**Product**
An air-to-air heat exchanger that cools a closed control cabinet without letting room air in.

**Who needs it, and why**
Machine builders whose cabinets stand in dusty workshops. Filter fans bring dust onto the electronics, and refrigeration costs too much to run.

**Targets**
- Net cooling of at least 300 W with the room 20 K cooler, after any heat the unit adds to the cabinet.
- Cabinet stays IP54 with the unit mounted.
- Supply 230 V, 50 Hz; input at most 120 W.
- Mass at most 10 kg, so that one person can hang it.
- Air on either side from −5 to 55 °C. Drips on the room side must drain unaided.

**Fit**
- Hangs upright on the outside of the cabinet, within 800 mm high, 310 mm wide and 130 mm out from the wall.
- The wall is already punched. From the centre of its four 8 mm holes (422 high x 206 wide, for M6 screws from inside), seen from the room:
  - a 150 mm square opening, 261 up and 14 right;
  - a slot 60 high x 222 wide, 116 down;
  - two 15 mm cable holes, 290 up and 290 down, both 95 left.

**Safety and service**
- Class I; at most 0.1 ohm from exposed metal to the earth terminal.
- No room-side opening admits a 12.5 mm ball, and no guard comes off from outside.
- An electrician cleans the dirty air path with hand tools, with the unit still on the cabinet. Wrong refitting must be impossible.

**Business**
- 2,000 a year; a middle-priced product.
- The maker is a sheet-metal shop for cabinet equipment. It has no budget for large press tools. Moulds must open straight; one side pull in the whole set is acceptable.

**Design reasoning**

**What the brief comes down to**

Two air streams must pass close together and never mix. A fan in the cabinet stream adds its own heat, so with a 50 W fan the unit must move 350 W at 20 K, or 17.5 W/K. The case itself passes about 2 W/K, which leaves 15.5 W/K for the core. The other hard limits are 130 mm of depth and a dirty side that opens from the front.

**1. Fans at the ends, core in the middle**

A radial fan that can push air through a dense core is about 62 mm deep. Stacked on a 75 mm core it makes 137 mm before any case, which is over the limit. End to end, two 175 mm impellers and a 310 mm core take 660 mm, and the case comes out at 720 x 250 x 96 mm.

The punched wall sets the directions. The upper fan draws warm cabinet air in through the square opening and sends it down to the slot. The lower fan draws room air in at the front and sends it up. The streams run against each other, which gives more cooling than running them side by side.

**2. One folded foil parts the streams**

Separate plates would need a closing strip along each of the 24 channels: 48 glued edges of 310 mm, about 15 m of joint. I fold one 0.2 mm aluminium foil into 25 walls at 9.4 mm pitch. Its 24 channels open to the front and back in turn, so only the two ends need plugging. A moulded comb at each end plugs every second channel.

**3. Fins make the cooling**

The 23 walls between the streams offer 23 x 75 x 310 mm = 0.53 m². I estimate 9 W/K from them, which fails. Folded fins bonded into the channels give 1.6 m² on each side:

- Cabinet side: 12 packs x 42 walls x 9.2 x 172 mm x 2 faces, at 1.8 mm pitch, because this air is clean.
- Room side: 12 packs x 30 walls x 9.2 x 241 mm x 2 faces, at 2.54 mm pitch, because this air is dusty. These packs start at the comb, where a soft brush reaches them.

At about 53 and 35 W/m²K the two sides pass 34 W/K between them. I expect 125 m³/h of room air, which carries 40 W/K, and 155 m³/h of cabinet air. In counterflow that removes 0.48 x 40 = 19 W/K.

**4. A core that comes out forwards and goes back one way**

Core, fins, combs and two aluminium side plates form a cassette. The side plates give the hands something to hold other than foil. Two notched rails in the tray stop it lengthwise. Each comb has a key 13.2 mm wide that enters only its own rail's 16 mm notch. Turned any wrong way, the cassette stands 12 mm proud and its two lock screws can't reach their threads.

**5. Foam seals that a sliding cassette doesn't tear**

- The tape round each comb is 5 mm thick. Its gap to the hood and to the tray's back is 3.25 mm, so it is squeezed 35% there. It carries a slip film, and its lower sides seat on a slope of about 15°.
- The hood's edge flares 1.5 mm to ride over that tape.
- Foam frames in front of and behind the core part the streams along its edges. Their middle bars stop air from bypassing the fins.
- The hood gasket is squeezed from 5 mm to between 3 and 3.5 mm.
- A 3 mm tape on the back surrounds all the wall openings and screws. The 1.5 mm heads of the closed mounting nuts stop its squeeze.

**6. Shallow tray, deep hood**

The tray is 1 mm steel with a 25 mm rim, so everything inside faces the front once the hood is off. In 2 mm sheet it would weigh 1.7 kg more and take the unit past 10 kg.

A deep steel hood would need a press tool or long welded corners. I use an aluminium extrusion with a 2.5 mm wall. One section gives the flared edge, the rounded inside corners and the ribs that the clamps grip. Moulded caps close its ends, bonded with elastic sealant because ABS grows more than aluminium.

**7. Four clamps that can't crush the gasket**

Foam at 30% squeeze pushes back with about 15 kPa. On some 23,000 mm² of gasket, front frame and comb tape that is 345 N, or 86 N a clamp; I allow 125 N. Each M5 screw has a shoulder that seats on its nut, so tightening harder doesn't load the plastic. Spigots 17 mm long guide the hood while its inlet ring enters the impeller by 3.5 mm, with 2.5 mm of radial clearance.

But the clamps are symmetrical, so the spigots also take a hood turned end for end. Its ring then stops on the upper fan's motor screws 5.5 mm early, and the clamp screws still catch 4 mm of thread. The clamps on one long side must move along the case, so that the spigots refuse such a hood; the model doesn't have this yet.

**8. Fans that leave by the front**

Each fan hangs on a 4 mm aluminium plate held by four M5 screws. The room fan's plate stands on 12 mm feet. The cabinet fan faces the back, so its plate stands on 60 mm posts above the same feet. I estimate that this taller mount rings near 70 Hz, against 40 Hz running speed; that is still to be tested.

**9. Openings, drips and earth**

Guard gaps are at most 7.7 mm. A cowl turns the outlet air upwards, away from the inlet, and bars in its mouth leave gaps under 9 mm. Guards and cowl are screwed from inside. Water leaves through a 20 x 5 mm gap at the lowest point. Drips that enter by the cowl fall towards the lower fan and its terminal box, both at 230 V. So the fans have IP44 motors, and the lower box is sealed in three places: its floor is bedded in elastic sealant, its lead entry is filled with the same, and its lid closes on a bead of butyl that stays soft. Motors and sealing cost more, and still need a test under drips.

Each fan has its own cable, closed terminal box and earth screw. A coiled lead bonds the hood and lets it be set aside: 0.42 m of 0.75 mm² copper is 0.01 ohm. But the hood also closes with this lead left unplugged, and the lead alone would then leave it without earth. So a contact spring on the tray's earth stud presses on bare metal inside the hood as it closes. It is a bent strip of spring steel, 8 x 0.8 mm; the hood pushes it back 3 mm, which gives about 5 N. The 50 mm of strip between stud and hood are 0.002 ohm (0.2 µΩm x 50 mm / 6.4 mm²). That leaves 0.098 ohm for the contacts at its ends, which are still to be tested.

**Making, at 2,000 a year**

- **Tray, rails, side plates:** laser and press brake; one bend radius for each sheet, with corner reliefs in the tray. The tray is welded and powder coated with its earth points masked.
- **Fan plates and anchors:** laser, kept flat.
- **Hood:** extruded, sawn, milled from the front, drilled, and anodised with its earth points masked.
- **Caps, cowl, guards, inlet rings, combs, boxes, lids:** ABS V0 mouldings with draft and cored bosses. Only the terminal box needs a side pin.
- **Clamps:** PA6-GF30 mouldings, hollow underneath.
- **Core and fins:** folded 3003-H14 foil.
- **Foam frames and fillers:** die cut.
- **Bought:** fans, capacitors, terminal strips, cables and bushes, contact spring, foam tape, shoulder screws, nuts, rivets and standoffs.

**Assembly**

1. Weld the rails, studs and bushes into the tray; coat it; set the mounting nuts.
2. Fit earth screws, contact spring, tray clamps, foam fillers, rear guard and inlet ring, wall seal and plugs.
3. Rivet in the anchors; fit and wire the terminal boxes, the lower one bedded in sealant.
4. Screw each fan to its plate, fit the plate, connect it and close the box; seal the lower box at lead entry and lid.
5. Stick on the hood gasket.
6. Build the cassette, press it in and lock it.
7. Build the hood with caps, clamps, guard, cowl and ring.
8. Set the hood on unplugged and test its earth through the contact spring. Lift it, plug in its earth lead, close the clamps, and test earth and insulation.

**Check against the brief**

| Target | Verdict |
|---|---|
| 300 W net at 20 K | To be tested; calculated (19 + 2) x 20 − 50 = 370 W, clean |
| IP54 on the cabinet side | To be tested |
| 230 V, 120 W | Met: 100 W |
| 10 kg | Met: 8.5 kg with wiring |
| −5 to 55 °C | To be tested, chiefly the bonded caps |
| Room side drains | To be tested |
| 800 x 310 x 130 mm | Met: 720 x 278 x 116 mm, over clamps, cowl and nut heads |
| Punched wall | Met: nuts at 422 x 206 mm, 146 mm guard in the 150 mm opening, slot 60 x 222 mm, 14 mm bushes in the 15 mm holes |
| 0.1 ohm | To be tested |
| 12.5 mm ball; guards fixed | Met: largest gap under 9 mm |
| Cleaning in place; one way back | Cleaning met: four clamp screws, one earth plug, two lock screws. One way back missed until the clamps are moved (section 7), and to be tested: with its plug off, the hood's earth rests on the contact spring |
| Middle price | Not costed |

**Weak spots still open**

- Dust in the 2.4 mm room gaps cuts the cooling until the core is brushed. How soon it falls to 300 W is to be measured, and sets the cleaning interval.
- The cowl opens upwards, so drips can enter; the room circuit is only IP20 and relies on its drain. If the drip test wets live parts, the cowl needs a baffle.
- The cabinet circuit has no drain of its own. The buyer must say how damp its air gets; if the foil can fall below the dew point, a drain must be added.
- Whoever changes the lower fan must seal its terminal box afresh at lead entry and lid. A cable gland and a fixed lid gasket should replace that sealing; neither is drawn so far.
- The rear guard can be changed only with the upper fan out, because the impeller covers its screws.

design.py (build123d, millimetres) builds the pieces and their assembly, and ends with product, the parts list, where each made piece names the folder of its shop programs. Its other words: bodies: what moves as one, the first standing still; joins: how the copies of a body hold; joints: a tree, each at 0 in the pose drawn; flexible: thin and springy; order: each copy with the way it comes from, and how far; show: about six seconds of the product at work; stands: false if it is held, hung or bolted down; mounted: what a wall, door or bench holds; set: formed after fitting; yearly: how many are made in a year; spec: the ratings, loads, sizes and flows of such a product; tools: tool points with their payload; harnesses: wires and cables with their ends, holds and runs, cut to length. Part 1 of 2:

FILE: design.py
from math import cos, radians, sin

from build123d import *

# Unit frame: x along the case and y across it, from its middle; z out from the cabinet wall.

LENGTH, WIDTH, DEPTH = 720, 250, 96

# Tray
SHEET, RIM, LIP, CORNER_GAP = 1, 25, 7, 0.2  # lip
RELIEF = 8  # ends the long bends where the punch passes between the end lips
RETURN_X, RETURN_L, SLOT_W = -116, 60, 222  # outlet of the cabinet air
MOUNT_X, MOUNT_Y, MOUNT_HOLE = 211, 103, 9  # M6 blind nuts, ISO 261
CABLE_X, CABLE_Y, EARTH_YS = 290, 95, (75, 84)
COIL_XS, COIL_R, COIL_H = (252, 264), 45, 30  # the supply cables behind the case
BUSH_HOLE, BUSH_FLATS = 11.1, 10
PLUG_XS, PLUG_Z, PLUG_HOLE = (-320, -302, 302, 320), 10, 10
RIVETS, RIVET_HOLE = ((-335, 118), (-284, 118), (-289, -104), (-229, -104)), 3.3
LABEL_L, LABEL_W, LABEL_Y = 170, 16, 34
DRAIN_W = 20  # gap in lip and gasket at the lower end
BOND_X, BOND_Y, SPIRAL_R = 180, 102, 7.5  # the hood's earth lead, in the dry chamber
CONTACT_W, CONTACT_T, CONTACT_Z = 8, 0.8, 44  # the spring that earths the hood if this lead is left unplugged

# Hood and end caps
HOOD_BASE, WALL = 28, 2.5
RIB_H, RIB_W, RIB_PITCH, RIBS, SIDE_RIBS, FIRST_RIB = 4, 3.4, 9.8, 26, 6, 33
FACE, SIDE = DEPTH - RIB_H, WIDTH / 2 - RIB_H  # floors of the grooves
CEILING, INNER = FACE - WALL, SIDE - WALL
LEAD_IN, LEAD_IN_H, LAND = 1.5, 4, 2  # the edge flares over the comb seals, and widens onto the gasket
COVE = 6  # inside corners, which the comb seals fill
MIDDLE = (SHEET + CEILING) / 2
RIB_SPAN = (RIBS - 1) * RIB_PITCH + RIB_W
CAP_T, CORNER_L, CORNER_Z, CORNER_R = 7.5, 16, 84, 8
HOOD_L, CORNER_FOOT = LENGTH - 2 * CAP_T, CORNER_Z + 0.2
TONGUE_L, TONGUE_T, BOND_GAP = 20, 2, 0.5  # the sealant's gap lets ABS grow against aluminium
OUTLET_X, OUTLET_L, OUTLET_R = 118, 36, 9  # outlet of the room air
COWL_X, COWL_L, COWL_W, COWL_H = 120, 72, 240, 22
COWL_SIDE = ((-COWL_L / 2, 0), (COWL_L / 2, 0), (COWL_L / 2 - 2, COWL_H), (4 - COWL_L / 2, COWL_H))
COWL_POSTS = [(x, n * RIB_PITCH) for x in (-25, 21) for n in (-10, 10)]
VANES, VANE_PITCH, VANE_L, VANE_T = 3, 5 * RIB_PITCH, 52, 1.7
BEAD_W, BEAD_H = 3, 0.8  # round the cowl's roof and the tray clamps' backs
GRILLE_X, GRILLE_L, GRILLE_H = 20, 12, 11

# Guards and inlet rings
FAN_X, FAN_Y, INLET_D = -261, -14, 120
GUARD, GUARD_H, GUARD_R, GUARD_WALL = 146, 8.5, 3, 2
GUARD_RINGS, RING_PITCH, BAR_W, BAR_H = 5, 10.2, 2.6, 7.5  # gaps under 8, ISO 13857
GUARD_SCREWS, GUARD_SEAT, GUARD_PLAY = 110, FACE - 0.8, 0.4
FLANGE, FLANGE_T, BELL_H, THROAT_D = 132, 2, 14, 109
PILOT, CLEAR, BOSS, M4_CLEAR = 2.3, 3.5, 6, 4.5  # for ST2.9 and M4 screws

# Clamps
CLAMP_X, CLAMP_H, CLAMP_R, CLAMP_AXIS = 233, 13, 4, 5.5
TRAY_CLAMP_L, TRAY_CLAMP_W, HOOD_CLAMP_L, HOOD_CLAMP_W = 26, 26, 38, 24
HEAD_SEAT, SHOULDER, CLAMP_NUT_L, CLAMP_ROOF = 32, 35, 10, 2
NUT_SEAT = HEAD_SEAT - SHOULDER
SPIGOT_L, SPIGOT_W, SPIGOT_H, SPIGOT_PLAY = 17, 13.2, 10.4, 0.6
CLAMP_SCREWS, CLAMP_PILOT, RIM_HOLE = 17, 2.4, 3.1  # close holes keep the clamps from slipping
TRAY_SCREW_Z, HOOD_SCREW_Z = 12, FIRST_RIB + 1.5 * RIB_PITCH

# Cassette
FOLD, CORE_WALLS = 9.4, 25
CORE_L, CORE_H, FOIL = 310, 75, 0.2
CORE_W = (CORE_WALLS - 1) * FOLD
CHANNELS = [(n + 0.5) * FOLD - CORE_W / 2 for n in range(CORE_WALLS - 1)]
FIN_H, FIN_END = FOLD - FOIL, -RETURN_X - RETURN_L / 2  # about 19 W/K with 125 m3/h of room air and 155 of cabinet air
CABINET_FINS = (42, 1.8, 0.07, 2 * FIN_END)  # number, pitch, foil and length: fine, in the clean air
ROOM_FINS = (30, 2.54, 0.1, CORE_L / 2 + FIN_END)  # ten to the inch for dusty air, and brushed from the comb, where they begin
CASSETTE_W, SIDE_T, SIDE_FLANGE = 234, 0.6, 9
COMB_W, COMB_H, COMB_T, COMB_RIM, COMB_PLUG, COMB_SHOULDER = 230.5, 82, 2, 10, 8, 1.5
WEDGE, WEDGE_H = 6, RIM - 2 * SHEET  # the comb seals seat in the tray on a slope
RAIL_X, RAIL_Y, RAIL_L, RAIL_FOOT, RAIL_H = 166, -FOLD, 200, 20, 20
LOCK_X, LOCK_H, EAR_T, KEY_GAP, KEY_T = 176, 20, 2.5, 10, 1.6
NOTCH_Y, NOTCH_W, NOTCH_H = CHANNELS[-4], 16, 14  # each rail passes only its own comb's key: turned, the cassette stands 12 proud

# Soft closed-cell foam, 15 kPa at 30%; drawn at its free size, into what squeezes it
GASKET_T, MAT_T, SEAL_T, FILLER_T, FILLER_L = 5, 10, 5, 7.5, 8
FILLER_XS = [s * (x - FILLER_L / 2) for s in (-1, 1) for x in (RAIL_X, LENGTH / 2 - SHEET)]  # at the combs and the corners
TAPE_W, TAPE_T, TAPE_EDGE = 10, 3, ((350, -122), (350, 113), (275, 113), (250, 122))

# Fans and their plates, about the fan's axis on the plate's face; the second is the first turned over
IMPELLER_D, FAN_H, BLADES, MOTOR_D, MOTOR_PCD = 175, 62, 7, 72, 58
PLATE_T, FOOT_H, POST_H, ANCHOR_T = 4, 12, 60, 1.5  # the tall mount rings at 70 Hz, the fans turn at 40
PLATE_PLAN = ((15, -103), (39, -6), (70, 80), (56, 94), (4, 45), (-66, 78), (-66, 128), (-89.5, 128),
              (-89.5, 50), (-42, -11), (-50, -103))  # its edge keeps the hood off the impeller
MOTOR_VENT, TIE_AT, TIE_ANGLE = 40, (34, 56), 60

# Feet of the plates and the anchors that carry them, at the room fan's end
FEET = ((-253, -110), (-301, -110), (-338, 106), (-204, 68))  # two on the strip, one on the plate, one on the tray
ANCHOR_STRIP = ((-311, -120), (-222, -120), (-222, -97), (-311, -97))
ANCHOR_PLATE = ((-348, 96), (-327, 96), (-327, 113.5), (-277, 113.5), (-277, 122.8), (-348, 122.8))

# Terminal boxes; x runs outward from the cable bush
BOX_YS, BOX_X, BOX_L, BOX_W, BOX_H, BOX_WALL, BOX_PAD = (85, 95), -17, 104, 36, 26, 1.5, 2.8
BOX_STUD, LID_SCREWS, GROMMET_Z, GROMMET_HOLE = (CLAMP_X - CABLE_X, 0), ((-65, 14), (24, -20.5)), 16, 8
STRIP_X, STRIP_Z, POLES, POLE_PITCH, STRIP_W, STRIP_SEAT, STRIP_BORE_Z = -39, 8.5, 4, 8, 16.5, 6.4, 3.4
STRIP_SCREWS = [(STRIP_X, n * POLE_PITCH) for n in (-1, 1)]
CAPACITOR_X, CAPACITOR = 22.5, (21, 32, 11)

# Fasteners
NUT_H, WASHER_T, LUG_T, STUD_FLANGE = 3.2, 0.9, 0.8, 1  # M4
M5_CLEAR, M5_WASHER_T, STANDOFF_D = 6, 1.2, 7.1
TAB_Y, TAB_H = 6, 11

UP = (Align.CENTER, Align.CENTER, Align.MIN)
DOWN = (Align.CENTER, Align.CENTER, Align.MAX)
STANDING = (Align.CENTER, Align.MIN)
BOTH = (-1, 1)


def mirrored(*half):
    return [*half, *[(-x, y) for x, y in reversed(half)]]


def make_tray():
    with BuildPart() as tray:
        for plane, span, run in ((Plane.YZ, WIDTH, LENGTH), (Plane.XZ, LENGTH, WIDTH)):
            with BuildSketch(plane):  # back, rims and lips
                with Locations((0, RIM / 2)):
                    RectangleRounded(span, RIM, 2 * SHEET)
                    RectangleRounded(span - 2 * SHEET, RIM - 2 * SHEET, SHEET, mode=Mode.SUBTRACT)
                with Locations((0, RIM)):
                    Rectangle(span - 2 * LIP, RIM, mode=Mode.SUBTRACT)
            extrude(amount=run / 2 - 2 * SHEET, both=True)
            with BuildSketch(plane):  # the corner welds also fill the reliefs; their beads aren't drawn
                with Locations([(s * (span - SHEET) / 2, RIM / 2) for s in BOTH]):
                    Rectangle(SHEET, RIM - 4 * SHEET)
            extrude(amount=run / 2 - SHEET - CORNER_GAP, both=True)
        with Locations([Location((s * LENGTH / 2, t * WIDTH / 2, RIM - 2 * SHEET), 45 * s * t) for s in BOTH for t in BOTH]):
            Box(4 * LIP, 2 * CORNER_GAP, 2 * SHEET, align=UP, mode=Mode.SUBTRACT)  # mitres
        with GridLocations(LENGTH - 4 * SHEET - RELIEF, WIDTH - 2 * SHEET, 2, 2):
            Box(RELIEF, 2 * SHEET, 2 * SHEET, align=UP, mode=Mode.SUBTRACT)
        with Locations((-LENGTH / 2, 0, RIM)):
            Box(2 * LIP, DRAIN_W, 2 * SHEET, align=DOWN, mode=Mode.SUBTRACT)
        extrude(back_openings(), amount=SHEET, mode=Mode.SUBTRACT)
        with BuildSketch(Plane.XZ):
            with Locations([(x, TRAY_SCREW_Z) for x in clamp_screw_xs()]):
                Circle(RIM_HOLE / 2)
        extrude(amount=WIDTH, both=True, mode=Mode.SUBTRACT)
        with BuildSketch(Plane.XZ):
            with Locations([(x, PLUG_Z) for x in PLUG_XS]):
                Circle(PLUG_HOLE / 2)
        extrude(amount=-WIDTH, mode=Mode.SUBTRACT)
    return tray.part


def back_openings():
    with BuildSketch(mode=Mode.PRIVATE) as openings:
        with Locations(*RIVETS):
            Circle(RIVET_HOLE / 2)
        with Locations([(MOUNT_X, s * MOUNT_Y) for s in BOTH]):
            Circle(MOUNT_HOLE / 2)
        with BuildSketch(mode=Mode.PRIVATE) as bush:
            Circle(BUSH_HOLE / 2)
            Rectangle(2 * BUSH_HOLE, BUSH_FLATS, mode=Mode.INTERSECT)
        with Locations((CABLE_X, CABLE_Y)):
            add(bush.sketch)
        add(openings.sketch.mirror(Plane.YZ))
        with Locations([(s * CABLE_X, y) for s, y in zip(BOTH, EARTH_YS)]):
            Circle(M4_CLEAR / 2)
        with Locations((-FAN_X, FAN_Y)):
            Circle(INLET_D / 2)
            with GridLocations(GUARD_SCREWS, GUARD_SCREWS, 2, 2):
                Circle(CLEAR / 2)
        with Locations((RETURN_X, 0)):
            RectangleRounded(RETURN_L, SLOT_W, 1)
    return openings.sketch


def make_stop_rail():
    """Stops and keys the cassette, and keeps the tray's back flat under the comb's seal."""
    with BuildPart() as rail:
        with BuildSketch(Plane.XZ):
            with BuildLine():
                FilletPolyline((RAIL_FOOT, SHEET / 2), (SHEET / 2, SHEET / 2), (SHEET / 2, RAIL_H), radius=1.5 * SHEET)
            trace(line_width=SHEET)
        extrude(amount=RAIL_L / 2, both=True)
        with Locations((0, NOTCH_Y, RAIL_H)):
            Box(RAIL_FOOT, NOTCH_W, NOTCH_H, align=DOWN, mode=Mode.SUBTRACT)
        with Locations((LOCK_X - RAIL_X, NOTCH_Y)):
            Hole(STANDOFF_D / 2)
    return rail.part


def clamp_screw_xs():
    return [s * CLAMP_X + t * CLAMP_SCREWS / 2 for s in BOTH for t in BOTH]


def hood_section():
    with BuildSketch(mode=Mode.PRIVATE) as section:
        with Locations((0, HOOD_BASE)):
            Rectangle(2 * SIDE, FACE - HOOD_BASE, align=STANDING)
            Rectangle(2 * (SIDE + LAND), FIRST_RIB - HOOD_BASE, align=STANDING)
            RectangleRounded(2 * INNER, 2 * (CEILING - HOOD_BASE), COVE, mode=Mode.SUBTRACT)
            Polygon(*mirrored((INNER + LEAD_IN, 0), (INNER, LEAD_IN_H)), align=None, mode=Mode.SUBTRACT)
        with Locations((0, CEILING)):
            Rectangle(RIB_SPAN, WALL, align=STANDING)
        rib = RIB_H + 2  # with its root in the wall
        with Locations((0, DEPTH - rib / 2)), GridLocations(RIB_PITCH, 0, RIBS, 1):
            SlotOverall(rib, RIB_W, rotation=90)
        with Locations([(s * (WIDTH - rib) / 2, FIRST_RIB + n * RIB_PITCH) for s in BOTH for n in range(SIDE_RIBS)]):
            SlotOverall(rib, RIB_W)
    return section.sketch


def make_hood():
    with BuildPart() as hood:
        with BuildSketch(Plane.YZ):
            add(hood_section())
        extrude(amount=HOOD_L / 2, both=True)
        with Locations([(s * LENGTH / 2, 0, CORNER_Z) for s in BOTH]):  # notches for the corners
            Box(2 * CORNER_L, 2 * WIDTH, DEPTH, align=UP, mode=Mode.SUBTRACT)
        with BuildSketch(Pos(FAN_X, FAN_Y, GUARD_SEAT)):
            RectangleRounded(GUARD + 2 * GUARD_PLAY, GUARD + 2 * GUARD_PLAY, GUARD_R + GUARD_PLAY)
        extrude(amount=GUARD_H, mode=Mode.SUBTRACT)
        with BuildSketch(Plane.XY.offset(CEILING)):
            with Locations((FAN_X, FAN_Y)):
                Circle(INLET_D / 2)
                with GridLocations(GUARD_SCREWS, GUARD_SCREWS, 2, 2):
                    Circle(CLEAR / 2)
            with Locations((OUTLET_X, 0)):
                RectangleRounded(OUTLET_L, SLOT_W, OUTLET_R)
            with Locations((COWL_X, 0)), Locations(COWL_POSTS):
                Circle(CLEAR / 2)
        extrude(amount=DEPTH, mode=Mode.SUBTRACT)
        with BuildSketch(Plane.XZ):
            with Locations([(x, HOOD_SCREW_Z) for x in clamp_screw_xs()]):
                Circle(CLEAR / 2)
        extrude(amount=WIDTH, both=True, mode=Mode.SUBTRACT)
    return hood.part


def make_end_cap():  # panel and corner are one moulding, with a step at their seam
    """Ribbed end panel and round corner; x runs inward from the end of the case."""
    root, foot = CAP_T - WALL, CORNER_FOOT
    with BuildPart() as corner_rib:
        with BuildSketch(Plane.XZ) as plan:
            Polygon((0, foot + 0.2), (CAP_T, foot), (CORNER_L, foot + 0.5), (CORNER_L, DEPTH), (0, DEPTH - 0.3), align=None)
            fillet(plan.vertices().sort_by_distance((0, DEPTH))[0], CORNER_R)
        extrude(amount=RIB_W, both=True)
        with BuildSketch():
            Polygon((0, 1.6), (0, -1.6), (CORNER_L, -1.9), (CORNER_L, 1.9), align=None)
        extrude(amount=2 * DEPTH, mode=Mode.INTERSECT)
        crest = corner_rib.edges().filter_by(lambda e: abs(e.center().Y) > 1 and e.center().Z > foot + 1 and e.center().X < CORNER_L - 1)
        fillet(crest, 1.2)
    with BuildPart() as cap:
        with BuildSketch(Plane.XY.offset(HOOD_BASE)) as panel:
            with GridLocations(0, RIB_PITCH, 1, RIBS):
                Polygon((1.5, RIB_W / 2), (1.5, -RIB_W / 2), (CAP_T, -1.9), (CAP_T, 1.9), align=None)
            fillet(panel.vertices().group_by(Axis.X)[0], 1.2)
            with Locations((root + WALL / 2, 0)):
                Rectangle(WALL, RIB_SPAN - RIB_W)
        extrude(amount=foot + 1 - HOOD_BASE)
        with Locations((root, 0, HOOD_BASE)):
            Box(2 * LAND, RIB_SPAN - RIB_W, LAND, align=UP)
        split(bisect_by=Plane((CAP_T, 0, HOOD_BASE)).rotated((0, 1, 0)))  # draft
        with BuildSketch(Plane.XZ) as corner:
            Polygon((root, foot), (CAP_T, foot), (CAP_T, CEILING - 2), (CORNER_L, CEILING - 2), (CORNER_L, CEILING + 1), (root, CEILING + 0.8), align=None)
            fillet(corner.vertices().sort_by_distance((root, CEILING))[0], 3)
        extrude(amount=(RIB_SPAN - RIB_W) / 2, both=True)
        with GridLocations(0, RIB_PITCH, 1, RIBS):
            add(corner_rib.part)
        with BuildSketch(Plane.YZ.offset(CAP_T)):
            Rectangle(2 * SIDE, CEILING - 1, align=STANDING)
        extrude(amount=CORNER_L, taper=-1, mode=Mode.SUBTRACT)
        with BuildSketch(Plane.YZ.offset(CAP_T)) as tongue:  # bonded into the hood with sealant
            wide, high = 2 * (INNER - 2 * BOND_GAP), CEILING - BOND_GAP - RIM - GASKET_T
            with Locations((0, RIM + GASKET_T)):
                Rectangle(wide, high, align=STANDING)
                Rectangle(wide - 2 * TONGUE_T, high - TONGUE_T, align=STANDING, mode=Mode.SUBTRACT)
            fillet(tongue.vertices().sort_by(Axis.Y)[-4:], COVE - 1)
        extrude(amount=TONGUE_L, taper=0.6)
    return cap.part


def make_cowl():
    """Covers the room air's outlet, and is open towards +x."""

    def closed_side(edge):
        return edge.center().Z > 1 and edge.center().X < COWL_L / 4

    with BuildPart() as hollow:
        with BuildSketch():
            Rectangle(2 * COWL_L, COWL_W - 2 * WALL)
        extrude(amount=COWL_H - WALL, taper=2)
        with BuildSketch(Plane.XZ), Locations((WALL, 0)):
            Polygon(*COWL_SIDE, align=None)
        extrude(amount=COWL_W, both=True, mode=Mode.INTERSECT)
        fillet(hollow.edges().filter_by(closed_side), 0.8)
    with BuildPart() as cowl:
        with BuildSketch():
            Rectangle(2 * COWL_L, COWL_W)
        extrude(amount=COWL_H, taper=2)
        with BuildSketch(Plane.XZ):
            Polygon(*COWL_SIDE, align=None)
        extrude(amount=COWL_W, both=True, mode=Mode.INTERSECT)
        fillet(cowl.edges().filter_by(closed_side), 2)
        add(hollow.part, mode=Mode.SUBTRACT)
        with BuildSketch(Pos(1.8, 0, COWL_H)):  # bead along the mouth and the ends
            long, wide = COWL_L - 8, COWL_W - 6
            Rectangle(long, wide)
            with Locations((-BEAD_W, 0)):
                Rectangle(long, wide - 2 * BEAD_W, mode=Mode.SUBTRACT)
        extrude(amount=BEAD_H, taper=10)
        with BuildSketch(Plane.YZ), GridLocations(RIB_PITCH, 0, RIBS - 2, 1):  # teeth close the grooves
            Trapezoid(RIB_W + 1, RIB_H + 0.2, 87, align=STANDING)
        extrude(amount=-COWL_L, mode=Mode.SUBTRACT)
        with BuildSketch(Pos(GRILLE_X, 0, COWL_H - WALL)), GridLocations(0, RIB_PITCH, 1, RIBS - 3):  # bars keep things out of the mouth
            Rectangle(GRILLE_L, VANE_T)
        extrude(amount=-GRILLE_H, taper=0.6)
        with Locations(COWL_POSTS):
            Cone(BOSS / 2 - 0.1, BOSS / 2 + 0.2, COWL_H - WALL, align=UP)
            Cone(PILOT / 2 + 0.05, PILOT / 2 - 0.13, COWL_H - WALL - 1, align=UP, mode=Mode.SUBTRACT)
        with BuildSketch(Plane.XY.offset(COWL_H - WALL)), GridLocations(0, VANE_PITCH, 1, VANES):  # vanes prop the roof
            Rectangle(VANE_L, VANE_T)
        extrude(amount=WALL - COWL_H, taper=0.6)
    return cowl.part


def make_guard():
    r, under = INLET_D / 2, GUARD_H - GUARD_WALL
    with BuildPart() as guard:
        with BuildSketch():
            RectangleRounded(GUARD, GUARD, GUARD_R)
        extrude(amount=GUARD_H, taper=1)
        fillet(guard.edges().group_by(Axis.Z)[-1], 1)
        with BuildSketch():
            RectangleRounded(GUARD - 2 * GUARD_WALL, GUARD - 2 * GUARD_WALL, GUARD_R - GUARD_WALL)
        extrude(amount=under, taper=1, mode=Mode.SUBTRACT)
        fillet(guard.edges().filter_by_position(Axis.Z, under - 0.01, under + 0.01), 0.6)
        Cone(r + GUARD_WALL, r + GUARD_WALL + 0.15, under, align=UP)
        Cone(r + 0.15, r, GUARD_H, align=UP, mode=Mode.SUBTRACT)
        with BuildSketch(Plane.XZ):
            with Locations([((n + 1) * RING_PITCH, GUARD_H - BAR_H / 2) for n in range(GUARD_RINGS)]):
                Trapezoid(BAR_W, BAR_H, 88, rotation=180)
        revolve(axis=Axis.Z)
        for plane in (Plane.XZ, Plane.YZ):  # spokes
            with BuildSketch(plane), Locations((0, GUARD_H - BAR_H / 2)):
                Trapezoid(BAR_W, BAR_H, 88, rotation=180)
            extrude(amount=r + 1, both=True)
        with GridLocations(GUARD_SCREWS, GUARD_SCREWS, 2, 2):
            Cone(BOSS / 2, BOSS / 2 + 0.15, under, align=UP)
            Cylinder(PILOT / 2, under + 0.6, align=UP, mode=Mode.SUBTRACT)
    return guard.part


def make_inlet_ring():
    r = THROAT_D / 2
    with BuildPart() as ring:
        with BuildSketch():
            RectangleRounded(FLANGE, FLANGE, 10)
        extrude(amount=FLANGE_T, taper=2)
        Cylinder(INLET_D / 2 + 2, FLANGE_T, align=UP, mode=Mode.SUBTRACT)
        with BuildSketch(Plane.XZ) as bell:
            Polygon((r + 0.3, 0), (r + 9, 0), (r + 9, FLANGE_T), (r + 2.3, FLANGE_T), (r + 2, BELL_H), (r, BELL_H), align=None)
            fillet(bell.vertices().sort_by_distance((r + 2.3, FLANGE_T))[0], 3)
            fillet(bell.vertices().sort_by_distance((r, 0))[0], 5)
        revolve(axis=Axis.Z)
        with GridLocations(GUARD_SCREWS, GUARD_SCREWS, 2, 2):
            Hole(CLEAR / 2)
    return ring.part


def clamp_body(width, length, height=CLAMP_H):
    """Stands on z = 0; its joint face is y = 0."""
    with BuildPart(mode=Mode.PRIVATE) as body:
        with BuildSketch(), Locations((0, length / 2)):
            Rectangle(width, abs(length))
        extrude(amount=height, taper=0.6)
        fillet(body.edges().group_by(Axis.Z)[-1].filter_by(Axis.Y), CLAMP_R)
    return body.part


def clamp_block(width, length, pockets, screw_y, teeth=()):
    with BuildPart(mode=Mode.PRIVATE) as block:
        add(clamp_body(width, length))
        for y in teeth:
            with BuildSketch(), Locations((0, y)):
                Rectangle(width, RIB_PITCH - RIB_W - 0.3)
            extrude(amount=-RIB_H, taper=1)
        for x, wide, y0, y1 in pockets:
            with BuildSketch(Plane.XY.offset(-RIB_H)), Locations((x, (y0 + y1) / 2)):
                RectangleRounded(wide + 0.2, y1 - y0 + 0.2, 0.5)
            extrude(amount=RIB_H + CLAMP_H - CLAMP_ROOF, taper=0.6, mode=Mode.SUBTRACT)
        with Locations((0, screw_y, CLAMP_H - 3)), GridLocations(CLAMP_SCREWS, 0, 2, 1):
            Cone(CLAMP_PILOT / 2 + 0.05, CLAMP_PILOT / 2 - 0.08, CLAMP_H + 1, align=DOWN, mode=Mode.SUBTRACT)
    return block.part


def arch(width, y0, y1):
    with BuildPart(mode=Mode.PRIVATE) as passage:
        with BuildSketch(Plane.XZ.offset(-y1)) as section:
            with Locations((0, -RIB_H)):
                Trapezoid(width + 0.4, RIB_H + CLAMP_AXIS + width / 2, 89, align=STANDING)
            fillet(section.vertices().group_by(Axis.Y)[-1], width / 2 - 0.2)
        extrude(amount=y1 - y0)
    return passage.part


def spigot():
    """Leads the hood in before the inlet ring meets its fan, and carries it while the screws are out."""
    with BuildPart(mode=Mode.PRIVATE) as nose:
        with BuildSketch():
            Polygon(*mirrored((SPIGOT_W / 2, -1), (SPIGOT_W / 2, SPIGOT_L / 2), (SPIGOT_W / 2 - 1.9, SPIGOT_L)), align=None)
        extrude(amount=SPIGOT_H, taper=1)
        split(bisect_by=Plane((0, SPIGOT_L / 2, SPIGOT_H)).rotated((-4, 0, 0)), keep=Keep.BOTTOM)
    return nose.part


def make_tray_clamp():
    pockets = [(0, 8.2, NUT_SEAT - CLAMP_NUT_L - 0.5, NUT_SEAT), (0, 8.2, -18, -15.5), (0, 21, -23.5, -17),  # the first traps the nut
               *[(s * CLAMP_SCREWS / 2, 4, -11, NUT_SEAT) for s in BOTH]]
    with BuildPart() as clamp:
        add(spigot())
        split(bisect_by=Plane((0, 0, 0.2)).rotated((5, 0, 0)))  # passes over the hood's ribs
        add(clamp_block(TRAY_CLAMP_W, -TRAY_CLAMP_L, pockets, TRAY_SCREW_Z - TRAY_CLAMP_L))
        with Locations((0, -TRAY_CLAMP_L)):
            add(clamp_body(TRAY_CLAMP_W + 2 * BEAD_H, 2, CLAMP_H + BEAD_H))
        add(arch(6.5, -TRAY_CLAMP_L - 1, SPIGOT_L + 1), mode=Mode.SUBTRACT)
    return clamp.part


def make_hood_clamp():
    screw_y = HOOD_SCREW_Z - TRAY_CLAMP_L
    pockets = [(0, 19, WALL, screw_y - 3), (0, 9.4, screw_y - 4, screw_y + 4), (0, 19, screw_y + 3, HEAD_SEAT - 3.5),
               (0, 19, HEAD_SEAT, HOOD_CLAMP_L - WALL), (0, SPIGOT_W + SPIGOT_PLAY, -1, 2 * WALL)]
    with BuildPart() as clamp:
        add(clamp_block(HOOD_CLAMP_W, HOOD_CLAMP_L, pockets, screw_y, [screw_y + n * RIB_PITCH for n in (-1, 0, 1)]))
        add(arch(7, -1, HEAD_SEAT + 1), mode=Mode.SUBTRACT)
        add(arch(10.8, HEAD_SEAT + 1, HOOD_CLAMP_L + 1), mode=Mode.SUBTRACT)
    return clamp.part


def folded(walls, pitch, strip, length, high=FIN_H):
    """The first fold is open towards +z."""
    with BuildPart(mode=Mode.PRIVATE) as wave:
        with BuildSketch(Plane.YZ):
            Rectangle((walls - 1) * pitch + strip, high)
            with Locations([((n + 1 - walls / 2) * pitch, strip * (-1) ** n) for n in range(walls - 1)]):
                Rectangle(pitch - strip, high, mode=Mode.SUBTRACT)
        extrude(amount=length / 2, both=True)
    return wave.part


def make_core():
    """One foil parts the two streams: its channels open to the front and to the back in turn."""
    return folded(CORE_WALLS, FOLD, FOIL, CORE_L, CORE_H)


def make_fin_pack():
    """Fills a cabinet channel of the core, and is bonded to both its walls."""
    return folded(*CABINET_FINS)


def make_room_fin_pack():
    return folded(*ROOM_FINS)


def make_side_plate():
    """Shields the foil where the cassette is gripped, ties the combs together and carries the mats' rims."""
    y = (CORE_H + SIDE_T) / 2
    with BuildPart() as plate:
        with BuildSketch(Plane.YZ):
            with BuildLine():
                FilletPolyline(*mirrored((y, SIDE_FLANGE), (y, SIDE_T / 2)), radius=1.5 * SIDE_T)
            trace(line_width=SIDE_T)
        extrude(amount=CORE_L / 2, both=True)
    return plate.part


def comb_rim(grown=0):
    """A wedge towards the tray; towards the hood it follows the coves."""
    x, y = COMB_W / 2, COMB_H / 2
    with BuildSketch(mode=Mode.PRIVATE) as rim:
        Polygon(*mirrored((x - WEDGE, -y), (x, WEDGE_H - y), (x, y)), align=None)
        fillet(rim.vertices(), COVE / 2)
        if grown:
            offset(amount=grown)
    return rim.sketch


def comb(key):
    """Plugs every second channel at one end of the core, which stands on z = 0."""
    channels = [(y, 0) for y in CHANNELS]
    wide, high = FOLD - FOIL - 2 * BOND_GAP, CORE_H - 2 * (FOIL + BOND_GAP)
    ear, screw = SHEET + LOCK_H + EAR_T / 2 - MIDDLE, CORE_L / 2 - LOCK_X
    with BuildPart() as part:
        Box(CASSETTE_W, COMB_H + 2 * COMB_SHOULDER, COMB_T, align=DOWN)  # its edge backs the seal
        fillet(part.edges().filter_by(Axis.Z), 3)
        extrude(comb_rim(), amount=-COMB_RIM, taper=0.6)
        extrude(Pos(0, 0, -COMB_RIM) * comb_rim(-1.7), amount=COMB_RIM - COMB_T, taper=1, mode=Mode.SUBTRACT)
        with BuildSketch():
            with Locations(channels[1::2]):
                Rectangle(wide, high)
            with GridLocations(CASSETTE_W - 2 * (SIDE_T + BOND_GAP) - KEY_T, 0, 2, 1):  # tongues in the side plates
                Rectangle(KEY_T, high)
        extrude(amount=COMB_PLUG, taper=1)
        for places, less, depth in ((channels[1::2], 3, COMB_T + COMB_PLUG - 1.5), (channels[::2], 0.2, COMB_T)):  # hollows and windows
            with BuildSketch(Plane.XY.offset(-COMB_T)):
                with Locations(places):
                    Rectangle(wide - less, high - less)
                add(comb_rim(-2), mode=Mode.INTERSECT)
            extrude(amount=depth, taper=1, mode=Mode.SUBTRACT)
        with BuildSketch(Pos(key, 0, -COMB_T)), GridLocations(KEY_GAP + KEY_T, 0, 2, 1):  # the key: two ribs
            Rectangle(KEY_T, high)
        extrude(amount=screw - 6 + COMB_T, taper=0.55)
        split(bisect_by=Plane((0, ear + 6, screw - 6)).rotated((13, 0, 0)))
        with BuildSketch(Plane.YZ.offset(key)), Locations((ear, 0)):  # forked ear between them, for the lock screw
            Polygon(*mirrored((EAR_T / 2, screw - 5), (EAR_T / 2, screw + 5), (EAR_T / 2 + 0.15, 0)), align=None)
        extrude(amount=(KEY_GAP + KEY_T) / 2, both=True)
        with BuildSketch(Plane.XZ.offset(-ear)), Locations((key, screw - 6)):
            SlotOverall(19, M4_CLEAR + 0.3, rotation=90)
        extrude(amount=EAR_T, both=True, mode=Mode.SUBTRACT)
    return part.part


def make_comb():
    return comb(RAIL_Y - NOTCH_Y)


def make_top_comb():
    return comb(-RAIL_Y - NOTCH_Y)


def make_comb_seal():
    """Tape wound round the comb's rim, adhesive inward and slip film outward; the case squeezes it by 35%."""
    with BuildPart() as seal:
        extrude(comb_rim(SEAL_T - 1) - comb_rim(-1), amount=COMB_RIM - COMB_T)
    return seal.part


def make_core_mat():
    """Squeezed by a third: the rim parts the streams, and the middle bar sends the air through the fins."""
    long, wide = CORE_L + 2, CASSETTE_W  # its ends press on the combs
    with BuildPart() as mat:
        Box(long, wide, MAT_T, align=UP)
        with GridLocations((long - MAT_T) / 2, 0, 2, 1):
            Box((long - 3 * MAT_T) / 2, wide - 2 * MAT_T, MAT_T, align=UP, mode=Mode.SUBTRACT)
    return mat.part


def make_rim_filler():
    with BuildPart() as filler:
        with BuildSketch(), Locations((0, -WEDGE_H / 2)):
            Polygon((0, 0), (FILLER_T + WEDGE, 0), (FILLER_T, WEDGE_H), (0, WEDGE_H), align=None)
        extrude(amount=FILLER_L)
    return filler.part


def make_hood_gasket():  # lip and hood squeeze it by 40%, and by 30% once the clamps' play is taken up
    with BuildPart() as gasket:
        with BuildSketch():
            RectangleRounded(LENGTH - 2 * SHEET, WIDTH - 2 * SHEET, 2)
            RectangleRounded(LENGTH - 2 * LIP, WIDTH - 2 * LIP, 1, mode=Mode.SUBTRACT)
            with Locations((-LENGTH / 2, 0)):
                Rectangle(4 * LIP, DRAIN_W, mode=Mode.SUBTRACT)
        extrude(amount=GASKET_T)
    return gasket.part


def make_wall_seal():
    """Runs round both air openings, the cables and the mounting nuts, whose heads stop its squeeze."""
    with BuildPart() as seal:
        with BuildSketch() as frame:
            Polygon(*mirrored(*TAPE_EDGE), align=None)
            fillet(frame.vertices(), 1.5 * TAPE_W)
            offset(amount=-TAPE_W, mode=Mode.SUBTRACT)
        extrude(amount=-TAPE_T)
    return seal.part


def make_fan_plate():
    """Comes out to the front with its fan, after four screws."""
    with BuildPart() as plate:
        with BuildSketch() as plan:
            Polygon(*PLATE_PLAN, align=None)
            fillet(plan.vertices(), 5)
            Circle(MOTOR_VENT / 2, mode=Mode.SUBTRACT)
            with PolarLocations(MOTOR_PCD / 2, 4, 45):
                Circle(M4_CLEAR / 2, mode=Mode.SUBTRACT)
            with Locations((-FAN_X, -FAN_Y)), Locations(*FEET):
                Circle(M5_CLEAR / 2, mode=Mode.SUBTRACT)
            with Locations(Location(TIE_AT, TIE_ANGLE)), GridLocations(0, 9, 1, 2):
                Circle(M4_CLEAR / 2, mode=Mode.SUBTRACT)
        extrude(amount=-PLATE_T)
    return plate.part


def anchor(outline, rivets, feet):
    with BuildPart() as flat:
        with BuildSketch() as plan:
            Polygon(*outline, align=None)
            fillet(plan.vertices(), 2)
            with Locations(*rivets):
                Circle(RIVET_HOLE / 2, mode=Mode.SUBTRACT)
            with Locations(*feet):
                Circle(STANDOFF_D / 2, mode=Mode.SUBTRACT)
        extrude(Pos(-FAN_X, -FAN_Y) * plan.sketch, amount=ANCHOR_T)
    return flat.part


def make_anchor_strip():
    return anchor(ANCHOR_STRIP, RIVETS[2:], FEET[:2])


def make_anchor_plate():
    return anchor(ANCHOR_PLATE, RIVETS[:2], FEET[2:3])


def box_room():
    return extrude(Pos(BOX_X, 0, BOX_WALL) * RectangleRounded(BOX_L - 2 * BOX_WALL, BOX_W - 2 * BOX_WALL, 1), amount=BOX_H, taper=-0.6)


def make_terminal_box():
    """Encloses cable entry, earth screw, terminal strip and capacitor."""
    room = box_room()
    with BuildPart() as box:
        with BuildSketch(Pos(BOX_X, 0)):
            RectangleRounded(BOX_L, BOX_W, 2.5)
        extrude(amount=BOX_H, taper=-0.6)
        add(room, mode=Mode.SUBTRACT)
        with GridLocations(0, CABLE_Y - BOX_YS[0], 1, 3):  # bush and earth screw, at either end of the tray
            Cylinder(6.3, BOX_WALL, align=UP, mode=Mode.SUBTRACT)
        with Locations(BOX_STUD):
            Cone(5.5, 5, BOX_PAD, align=UP)
            Cylinder(3.1, STUD_FLANGE + 0.2, align=UP, mode=Mode.SUBTRACT)
            Hole(M4_CLEAR / 2)
        for places, high, root, top in ((STRIP_SCREWS, STRIP_Z, 2.5, 2.3), (LID_SCREWS[:1], BOX_H, 3.6, 3.3), (LID_SCREWS[1:], BOX_H, 3.1, 3.4)):
            with Locations(*places):
                Cone(root, top, high, align=UP)
        with BuildSketch(Pos(STRIP_X, 0)), GridLocations(STRIP_W - 4, 0, 2, 1):  # ribs under the strip
            Rectangle(1.2, BOX_W - BOX_WALL)
        extrude(amount=STRIP_Z, taper=0.6)
        with Locations((0, 0, STRIP_Z)), Locations(STRIP_SCREWS):
            Cone(0.8, 0.9, STRIP_Z - 1.3, align=DOWN, mode=Mode.SUBTRACT)
        with Locations((0, 0, BOX_H)), Locations(*LID_SCREWS):
            Cone(PILOT / 2 - 0.05, PILOT / 2 + 0.05, 8.5, align=DOWN, mode=Mode.SUBTRACT)
        with Locations(*LID_SCREWS):  # the bosses are cored from below
            Cone(2, 1.8, BOX_H - 10, align=UP, mode=Mode.SUBTRACT)
        with Locations((BOX_X - BOX_L / 2, 0, GROMMET_Z)):
            Cylinder(GROMMET_HOLE / 2, 4 * BOX_WALL, rotation=(0, 90, 0), mode=Mode.SUBTRACT)
    return box.part


def make_box_lid():
    with BuildPart() as lid:
        with BuildSketch(Pos(BOX_X, 0)):  # lip
            RectangleRounded(BOX_L - 2 * BOX_WALL, BOX_W - 2 * BOX_WALL, 1.5)
            offset(amount=-1.2, mode=Mode.SUBTRACT)
        extrude(amount=-2)
        with Locations(LID_SCREWS[0]):
            Box(BOSS + 2, BOSS + 2, BOX_H, mode=Mode.SUBTRACT)
        with BuildSketch():
            with Locations((BOX_X, 0)):
                RectangleRounded(BOX_L + 0.6, BOX_W + 0.6, 2.8)
            with Locations(*LID_SCREWS):
                Circle(BOSS / 2 + 0.5)
                Circle(CLEAR / 2, mode=Mode.SUBTRACT)
        extrude(amount=BOX_WALL)
    return lid.part


# Bought parts

def make_fan_motor():
    with BuildPart() as motor:
        Cylinder(MOTOR_D / 2, 10, align=UP)
        Cylinder(12, 36, align=UP)  # bearing tube
        with PolarLocations(MOTOR_PCD / 2, 4, 45):
            Cylinder(2, 8, align=UP, mode=Mode.SUBTRACT)
    return motor.part


def make_fan_impeller():
    r, eye = IMPELLER_D / 2, THROAT_D / 2 + 4.5
    with BuildPart() as impeller:
        with BuildSketch(mode=Mode.PRIVATE) as blade:
            with BuildLine():
                RadiusArc((eye + 2, 0), (70, -50), 70)
            trace(line_width=1.6)
        with BuildSketch(Plane.XY.offset(17)), PolarLocations(0, BLADES):
            add(blade.sketch)
        extrude(amount=36)
        with BuildSketch(Plane.XZ):  # rotor cup with main plate, and shroud
            Polygon((12.05, 11), (35, 11), (35, 16), (r, 16), (r, 18), (35, 18), (35, 38), (30, 43), (0, 43), (0, 36.05), (12.05, 36.05), align=None)
            Polygon((eye + 2, 52), (r, 52), (r, 54), (eye + 5, 54), (eye + 2, 57), (eye + 2, FAN_H), (eye, FAN_H), (eye, 55), align=None)
        revolve(axis=Axis.Z)
    return impeller.part


def make_capacitor():
    with BuildPart() as case:
        Box(*CAPACITOR, align=UP)
        fillet(case.edges().filter_by(Axis.Y), 1)
    return case.part


def make_terminal_strip():
    with BuildPart() as strip:
        Box(POLES * POLE_PITCH - 3, 5, 2.5, align=UP)
        with GridLocations(POLE_PITCH, 0, POLES, 1):
            Box(POLE_PITCH - 1, STRIP_W, STRIP_SEAT, align=UP)
            with GridLocations(0, 8.4, 1, 2):
                Cylinder(3, 13, align=UP)
                with Locations((0, 0, 13)):
                    Hole(2.2, 1.5)
            with Locations((0, 0, STRIP_BORE_Z)):
                Cylinder(1.4, STRIP_W, rotation=(90, 0, 0), mode=Mode.SUBTRACT)
        with GridLocations(POLE_PITCH, 0, POLES - 1, 1):
            Hole(2.7 / 2)
    return strip.part


def make_pan_screw(d, length, head, high):
    with BuildPart() as screw:
        Cylinder(head / 2, high, align=UP)
        fillet(screw.edges().sort_by(Axis.Z)[-1], high / 2)
        Cylinder(d / 2, length, align=DOWN)
        with Locations((0, 0, high)), PolarLocations(0, 2, angular_range=180):
            Box(head / 2, d / 5, high, mode=Mode.SUBTRACT)
    return screw.part


def make_clamp_screw():
    with BuildPart() as screw:
        Cylinder(5, 4.5, align=UP)
        chamfer(screw.edges().sort_by(Axis.Z)[-1], 0.4)
        Cylinder(3, SHOULDER, align=DOWN)  # seats on the nut, so that the plastic carries only the push of the foam
        Cylinder(2.5, SHOULDER + 9.5, align=DOWN)
        with BuildSketch(Plane.XY.offset(4.5)):
            RegularPolygon(1.5, 6, major_radius=False)
        extrude(amount=-2.4, mode=Mode.SUBTRACT)
    return screw.part


def make_nut(d, flats, high):
    with BuildPart() as nut:
        with BuildSketch():
            RegularPolygon(flats / 2, 6, major_radius=False)
            Circle(d / 2, mode=Mode.SUBTRACT)
        extrude(amount=high)
    return nut.part


def turned(*outline):
    with BuildPart(mode=Mode.PRIVATE) as part:
        with BuildSketch(Plane.XZ):
            Polygon(*outline, align=None)
        revolve(axis=Axis.Z)
    return part.part


def make_weld_stud(length=12):
    return turned((0, 0), (2.75, 0), (2.75, STUD_FLANGE), (2, STUD_FLANGE), (2, length - 0.4), (1.6, length), (0, length))


def make_weld_bush():
    return turned((0, 0), (4, 0), (4, FOOT_H), (2.5, FOOT_H), (2.5, 2), (0, 2))


def make_sleeve(bore, d, high):  # clinch standoffs, and lock washers pressed flat and without their split
    return turned((bore / 2, 0), (d / 2, 0), (d / 2, high), (bore / 2, high))


def make_fan_post():
    with BuildPart() as post:
        add(make_nut(5, 8, POST_H))
        with Locations((0, 0, -8)):
            Cylinder(2.5, POST_H - 2, align=UP)
    return post.part


def make_grommet():
    r, t = GROMMET_HOLE / 2, BOX_WALL / 2
    return turned((2.25, -t - 1.8), (6, -t - 1.8), (6, -t), (r, -t), (r, t), (6, t), (6, t + 1.8), (2.25, t + 1.8))


def make_earth_tab():
    with BuildPart() as tab:
        with BuildSketch():
            Circle(4)
            Rectangle(6.3, TAB_Y, align=STANDING)
            Circle(4.3 / 2, mode=Mode.SUBTRACT)
        extrude(amount=LUG_T)
        with Locations((0, TAB_Y)):
            Box(6.3, LUG_T, TAB_H, align=UP)  # IEC 61210
    return tab.part


def make_contact_spring():
    """Stands on the tray's earth stud and is drawn as the closed hood holds it, pushed back by 3."""
    reach = INNER - BOND_Y
    with BuildPart() as spring:
        with BuildSketch(Plane.YZ):
            with BuildLine():
                FilletPolyline((reach - 4.3, CONTACT_Z + 6), (reach - 0.32, CONTACT_Z), (9.5, CONTACT_T / 2), (-4.5, CONTACT_T / 2), radius=2)
            trace(line_width=CONTACT_T)
        extrude(amount=CONTACT_W / 2, both=True)
        Cylinder(4.3 / 2, 4 * CONTACT_T, mode=Mode.SUBTRACT)
    return spring.part


def make_rivet(grip):  # as set, in one with the stub of its mandrel
    return turned((0, 0.4), (1, 0.4), (1, 1.3), (2.2, 1.05), (3.35, 0.45), (3.35, 0), (1.6, 0), (1.6, -grip), (2.1, -grip),
                  (2.3, -grip - 1.3), (1.4, -grip - 4), (0, -grip - 4))


def make_rivet_nut():  # before it is set
    return turned((0, -20), (4.05, -20), (4.45, -19.6), (4.45, 0), (6.5, 0), (6.5, 1.5), (3.6, 1.5), (3.6, -7.5), (3, -7.5), (3, -18.5), (0, -18.5))


def make_hole_plug():
    return turned((0, 0), (3.9, 0), (3.9, -9), (4.45, -9), (5.3, -3.8), (4.95, -SHEET), (4.95, 0), (6.5, 0), (6.5, 1.2), (4, 1.5), (0, 1.5))


def make_cable_bush():
    with BuildPart() as bush:
        add(turned((3, -9), (4.65, -9), (6, -1.2), (5.45, -1.2), (5.45, 0), (3, 0)))
        Box(20, BUSH_FLATS - 0.2, 20, mode=Mode.INTERSECT)
        add(turned((3, 0), (7, 0), (7, 5.2), (6.2, 6), (3, 6)))
    return bush.part


def make_rating_plate():
    with BuildPart() as plate:
        with BuildSketch(Plane.YZ):
            RectangleRounded(LABEL_L, LABEL_W, 1.5)
        extrude(amount=0.2)
    return plate.part

# Places
UNIT = Pos(0, 0, WIDTH / 2 + CLAMP_H + BEAD_H) * Plane.YZ.location
OVER = Rot(0, 180, 0)
TURNED = UNIT * Pos(0, 0, 2 * MIDDLE) * OVER  # the cabinet side is the room side turned over
MODULES = [UNIT * Pos(FAN_X, FAN_Y, SHEET + FOOT_H + PLATE_T), UNIT * Pos(-FAN_X, FAN_Y, SHEET + FOOT_H + POST_H) * OVER]
ANCHORS = [UNIT * Pos(FAN_X, FAN_Y, SHEET), UNIT * Pos(-FAN_X, FAN_Y, SHEET + ANCHOR_T) * OVER]
FOOTINGS = [[UNIT * Pos(-s * x, y, SHEET) for x, y in FEET] for s in BOTH]
PLATE_HOLES = [place * Pos(0, 0, FOOT_H + post + PLATE_T) for feet, post in zip(FOOTINGS, (0, POST_H)) for place in feet]
BOXES = [UNIT * Location((s * CABLE_X, y, SHEET), 90 - 90 * s) for s, y in zip(BOTH, BOX_YS)]
GROMMETS = [box * Pos(BOX_X - (BOX_L - BOX_WALL) / 2, 0) * Rot(0, 89.4, 0) * Pos(-GROMMET_Z, 0) for box in BOXES]
INLETS = [side * Pos(-FAN_X, FAN_Y, SHEET) for side in (TURNED, UNIT)]
ENDS = [UNIT, UNIT * Rot(0, 0, 180)]
RAILS = [UNIT * Pos(0, RAIL_Y) * Rot(0, 0, 90 - 90 * s) * Pos(RAIL_X, 0, SHEET) for s in BOTH]
LOCKS = [rail * Pos(LOCK_X - RAIL_X, NOTCH_Y) for rail in RAILS]
COMBS = [end * Pos(-CORE_L / 2, 0, MIDDLE) * Plane.YZ.location for end in ENDS]
SIDES = [end * Plane((0, WIDTH / 2, 0), (-1, 0, 0), (0, 1, 0)).location for end in ENDS]  # z out of a long side, y to the front
CLAMPS = [side * Pos(s * CLAMP_X, TRAY_CLAMP_L) for side in SIDES for s in BOTH]
RIVET_HEADS = [UNIT * Pos(-s * x, y) * OVER for s in BOTH for x, y in RIVETS]
MOTOR_HOLES = [place * hole * Pos(0, 0, -PLATE_T) * OVER for place in MODULES for hole in PolarLocations(MOTOR_PCD / 2, 4, 45)]
BONDS = [UNIT * Pos(BOND_X, BOND_Y, SHEET), UNIT * Pos(BOND_X, BOND_Y, CEILING) * OVER]
EARTHS = [UNIT * Pos(s * CABLE_X, y, SHEET) for s, y in zip(BOTH, EARTH_YS)] + [
    place * Pos(0, 0, STUD_FLANGE + under) for place, under in zip(BONDS, (CONTACT_T, 0))]  # the tray's stud also holds the contact spring
LUGS = [place * Pos(0, 0, WASHER_T + NUT_H) for place in EARTHS]

if __name__ == "__main__":
    cap, guard, ring = make_end_cap(), make_guard(), make_inlet_ring()
    tray_clamp, hood_clamp, impeller = make_tray_clamp(), make_hood_clamp(), make_fan_impeller()
    screw, nut, stud = make_pan_screw(2.9, 9.5, 5.5, 2.4), make_nut(4, 7, NUT_H), make_weld_stud()
    fins, room_fins, washer = make_fin_pack(), make_room_fin_pack(), make_sleeve(4.1, 7.6, WASHER_T)
    assembly = Compound(children=[
        UNIT * make_tray(),  # Tray-1
        *[place * make_stop_rail() for place in RAILS],  # Stop rail
        *[place * make_sleeve(4, STANDOFF_D, LOCK_H) for place in LOCKS],  # Lock standoff
        *[place * Pos(0, 0, LOCK_H + EAR_T) * make_pan_screw(4, 12, 8, 3.1) for place in LOCKS],  # Lock screw
        UNIT * make_hood(),  # Hood-1
        *[end * Pos(-LENGTH / 2, 0) * cap for end in ENDS],  # End cap
        UNIT * Pos(COWL_X, 0, FACE) * make_cowl(),  # Cowl-1
        UNIT * Pos(FAN_X, FAN_Y, GUARD_SEAT) * guard,  # Guard-1
        UNIT * Pos(-FAN_X, FAN_Y) * OVER * guard,  # Guard-2
        *[place * ring for place in INLETS],  # Inlet ring
        *[place * tray_clamp for place in CLAMPS],  # Tray clamp
        *[place * hood_clamp for place in CLAMPS],  # Hood clamp
        *[place * Pos(0, HEAD_SEAT, CLAMP_AXIS) * Rot(-90, 0, 0) * make_clamp_screw() for place in CLAMPS],  # Clamp screw
        *[place * Pos(0, NUT_SEAT, CLAMP_AXIS) * Rot(90, 0, 90) * make_nut(5, 8, CLAMP_NUT_L) for place in CLAMPS],  # Clamp nut
        UNIT * Pos(0, 0, MIDDLE) * make_core(),  # Core-1
        *[UNIT * Pos(0, y, MIDDLE) * Rot(90, 0, 0) * fins for y in CHANNELS[1::2]],  # Fin pack
        *[UNIT * Pos(FIN_END / 2 - CORE_L / 4, y, MIDDLE) * Rot(90, 0, 0) * room_fins for y in CHANNELS[::2]],  # Room fin pack
        *[side * Pos(0, MIDDLE, (CASSETTE_W - WIDTH) / 2) * OVER * make_side_plate() for side in SIDES],  # Side plate
        COMBS[0] * make_comb(),  # Comb-1
        COMBS[1] * make_top_comb(),  # Top comb-1
        *[place * Pos(0, 0, -COMB_RIM) * make_comb_seal() for place in COMBS],  # Comb seal
        *[side * Pos(0, 0, SHEET) * make_core_mat() for side in (UNIT, TURNED)],  # Core mat
        *[side * Pos(x - FILLER_L / 2, RIM / 2, -SHEET) * Rot(0, 90, 0) * make_rim_filler() for side in SIDES for x in FILLER_XS],  # Rim filler
        UNIT * Pos(0, 0, RIM - SHEET / 2) * make_hood_gasket(),  # Hood gasket-1
        UNIT * make_wall_seal(),  # Wall seal-1
        *[place * make_anchor_strip() for place in ANCHORS],  # Anchor strip
        *[place * make_anchor_plate() for place in ANCHORS],  # Anchor plate
        *[place * make_sleeve(5, STANDOFF_D, FOOT_H) for feet in FOOTINGS for place in feet[:3]],  # Anchor standoff
        *[feet[3] * make_weld_bush() for feet in FOOTINGS],  # Weld bush
        *[place * Pos(0, 0, FOOT_H) * make_fan_post() for place in FOOTINGS[1]],  # Fan post
        *[place * make_fan_plate() for place in MODULES],  # Fan plate
        *[place * make_fan_motor() for place in MODULES],  # Fan motor
        *[place * impeller for place in MODULES],  # Fan impeller
        *[place * Pos(0, 0, WASHER_T) * make_pan_screw(4, 12, 8, 3.1) for place in MOTOR_HOLES],  # Motor screw
        *[place * make_sleeve(5.1, 9.2, M5_WASHER_T) for place in PLATE_HOLES],  # Plate washer
        *[place * Pos(0, 0, M5_WASHER_T) * make_pan_screw(5, 12, 9.5, 3.7) for place in PLATE_HOLES],  # Plate screw
        *[box * make_terminal_box() for box in BOXES],  # Terminal box
        *[box * Pos(0, 0, BOX_H) * make_box_lid() for box in BOXES],  # Box lid
        *[box * Pos(*at, BOX_H + BOX_WALL) * screw for box in BOXES for at in LID_SCREWS],  # Lid screw
        *[box * Pos(BOX_STUD) * make_weld_stud(10) for box in BOXES],  # Box stud
        *[box * Pos(*BOX_STUD, BOX_PAD) * make_sleeve(4.3, 9, 0.8) for box in BOXES],  # Box washer
        *[box * Pos(*BOX_STUD, BOX_PAD + 0.8) * make_nut(4, 7, 5) for box in BOXES],  # Box nut
        *[place * make_grommet() for place in GROMMETS],  # Grommet
        *[box * Pos(CAPACITOR_X, 0, BOX_WALL) * make_capacitor() for box in BOXES],  # Capacitor
        *[box * Location((STRIP_X, 0, STRIP_Z), 90) * make_terminal_strip() for box in BOXES],  # Terminal strip
        *[box * Pos(*at, STRIP_Z + STRIP_SEAT) * make_pan_screw(2.2, 13, 4.2, 1.8) for box in BOXES for at in STRIP_SCREWS],  # Strip screw
        *[place * hole * Pos(0, 0, FLANGE_T) * screw for place in INLETS for hole in GridLocations(GUARD_SCREWS, GUARD_SCREWS, 2, 2)],  # Guard screw
        *[UNIT * Pos(COWL_X + x, y, CEILING) * OVER * screw for x, y in COWL_POSTS],  # Cowl screw
        *[side * Pos(x, TRAY_SCREW_Z, -SHEET) * OVER * screw for side in SIDES for x in clamp_screw_xs()],  # Tray screw
        *[side * Pos(x, HOOD_SCREW_Z, -RIB_H - WALL) * OVER * screw for side in SIDES for x in clamp_screw_xs()],  # Hood screw
        *[place * make_rivet(SHEET + ANCHOR_T) for place in RIVET_HEADS],  # Anchor rivet
        *[UNIT * place * OVER * make_rivet_nut() for place in GridLocations(2 * MOUNT_X, 2 * MOUNT_Y, 2, 2)],  # Rivet nut
        BONDS[0] * stud,  # Tray earth stud-1
        BONDS[1] * stud,  # Hood earth stud-1
        *[place * Pos(0, 0, -SHEET) * OVER * make_pan_screw(4, 12, 7.5, 1.2) for place in EARTHS[:2]],  # Earth screw
        *[place * Pos(0, 0, -NUT_H) * nut for place in LUGS],  # Earth nut
        LUGS[2] * make_earth_tab(),  # Earth tab-1
        BONDS[0] * Pos(0, 0, STUD_FLANGE) * make_contact_spring(),  # Contact spring-1
        *[place * Pos(0, 0, LUG_T + WASHER_T) * nut for place in LUGS],  # Lug nut
        *[place * washer for place in MOTOR_HOLES],  # Motor washer
        *[place * washer for place in EARTHS],  # Earth washer
        *[place * Pos(0, 0, LUG_T) * washer for place in LUGS],  # Lug washer
        *[UNIT * Pos(s * CABLE_X, CABLE_Y) * OVER * make_cable_bush() for s in BOTH],  # Cable bush
        *[SIDES[0] * Pos(x, PLUG_Z) * make_hole_plug() for x in PLUG_XS],  # Hole plug
        UNIT * Pos(LENGTH / 2, LABEL_Y, RIM / 2) * make_rating_plate(),  # Rating plate-1
    ])


def at(place, *point):
    return list((place * Pos(*point)).position)


def way(place, *direction):
    return list(((place * Pos(*direction)).position - place.position).normalized())


def copies(name, first, last):
    return [f"{name}-{n}" for n in range(first, last + 1)]


def put(names, side, travel=40):
    return {"put": [names] if isinstance(names, str) else names, "from": side, "travel": travel}


def made(name, material, finish):
    return {name: {"folder": name.lower().replace(" ", "_"), "material": material, "finish": finish}}


def thread(male, d, pitch, z0, z1, x=0, y=0):
    return {"male": male, "d": d, "pitch": pitch, "from": [x, y, z0], "to": [x, y, z1]}


def tape(size, grams):
    return {"bought": f"self-adhesive closed-cell EPDM foam tape {size}", "material": "foam", "finish": FOAM, "grams": grams}


def group(name, first, *steps):
    return {"group": name, "steps": [{"put": [first]}, *steps]}
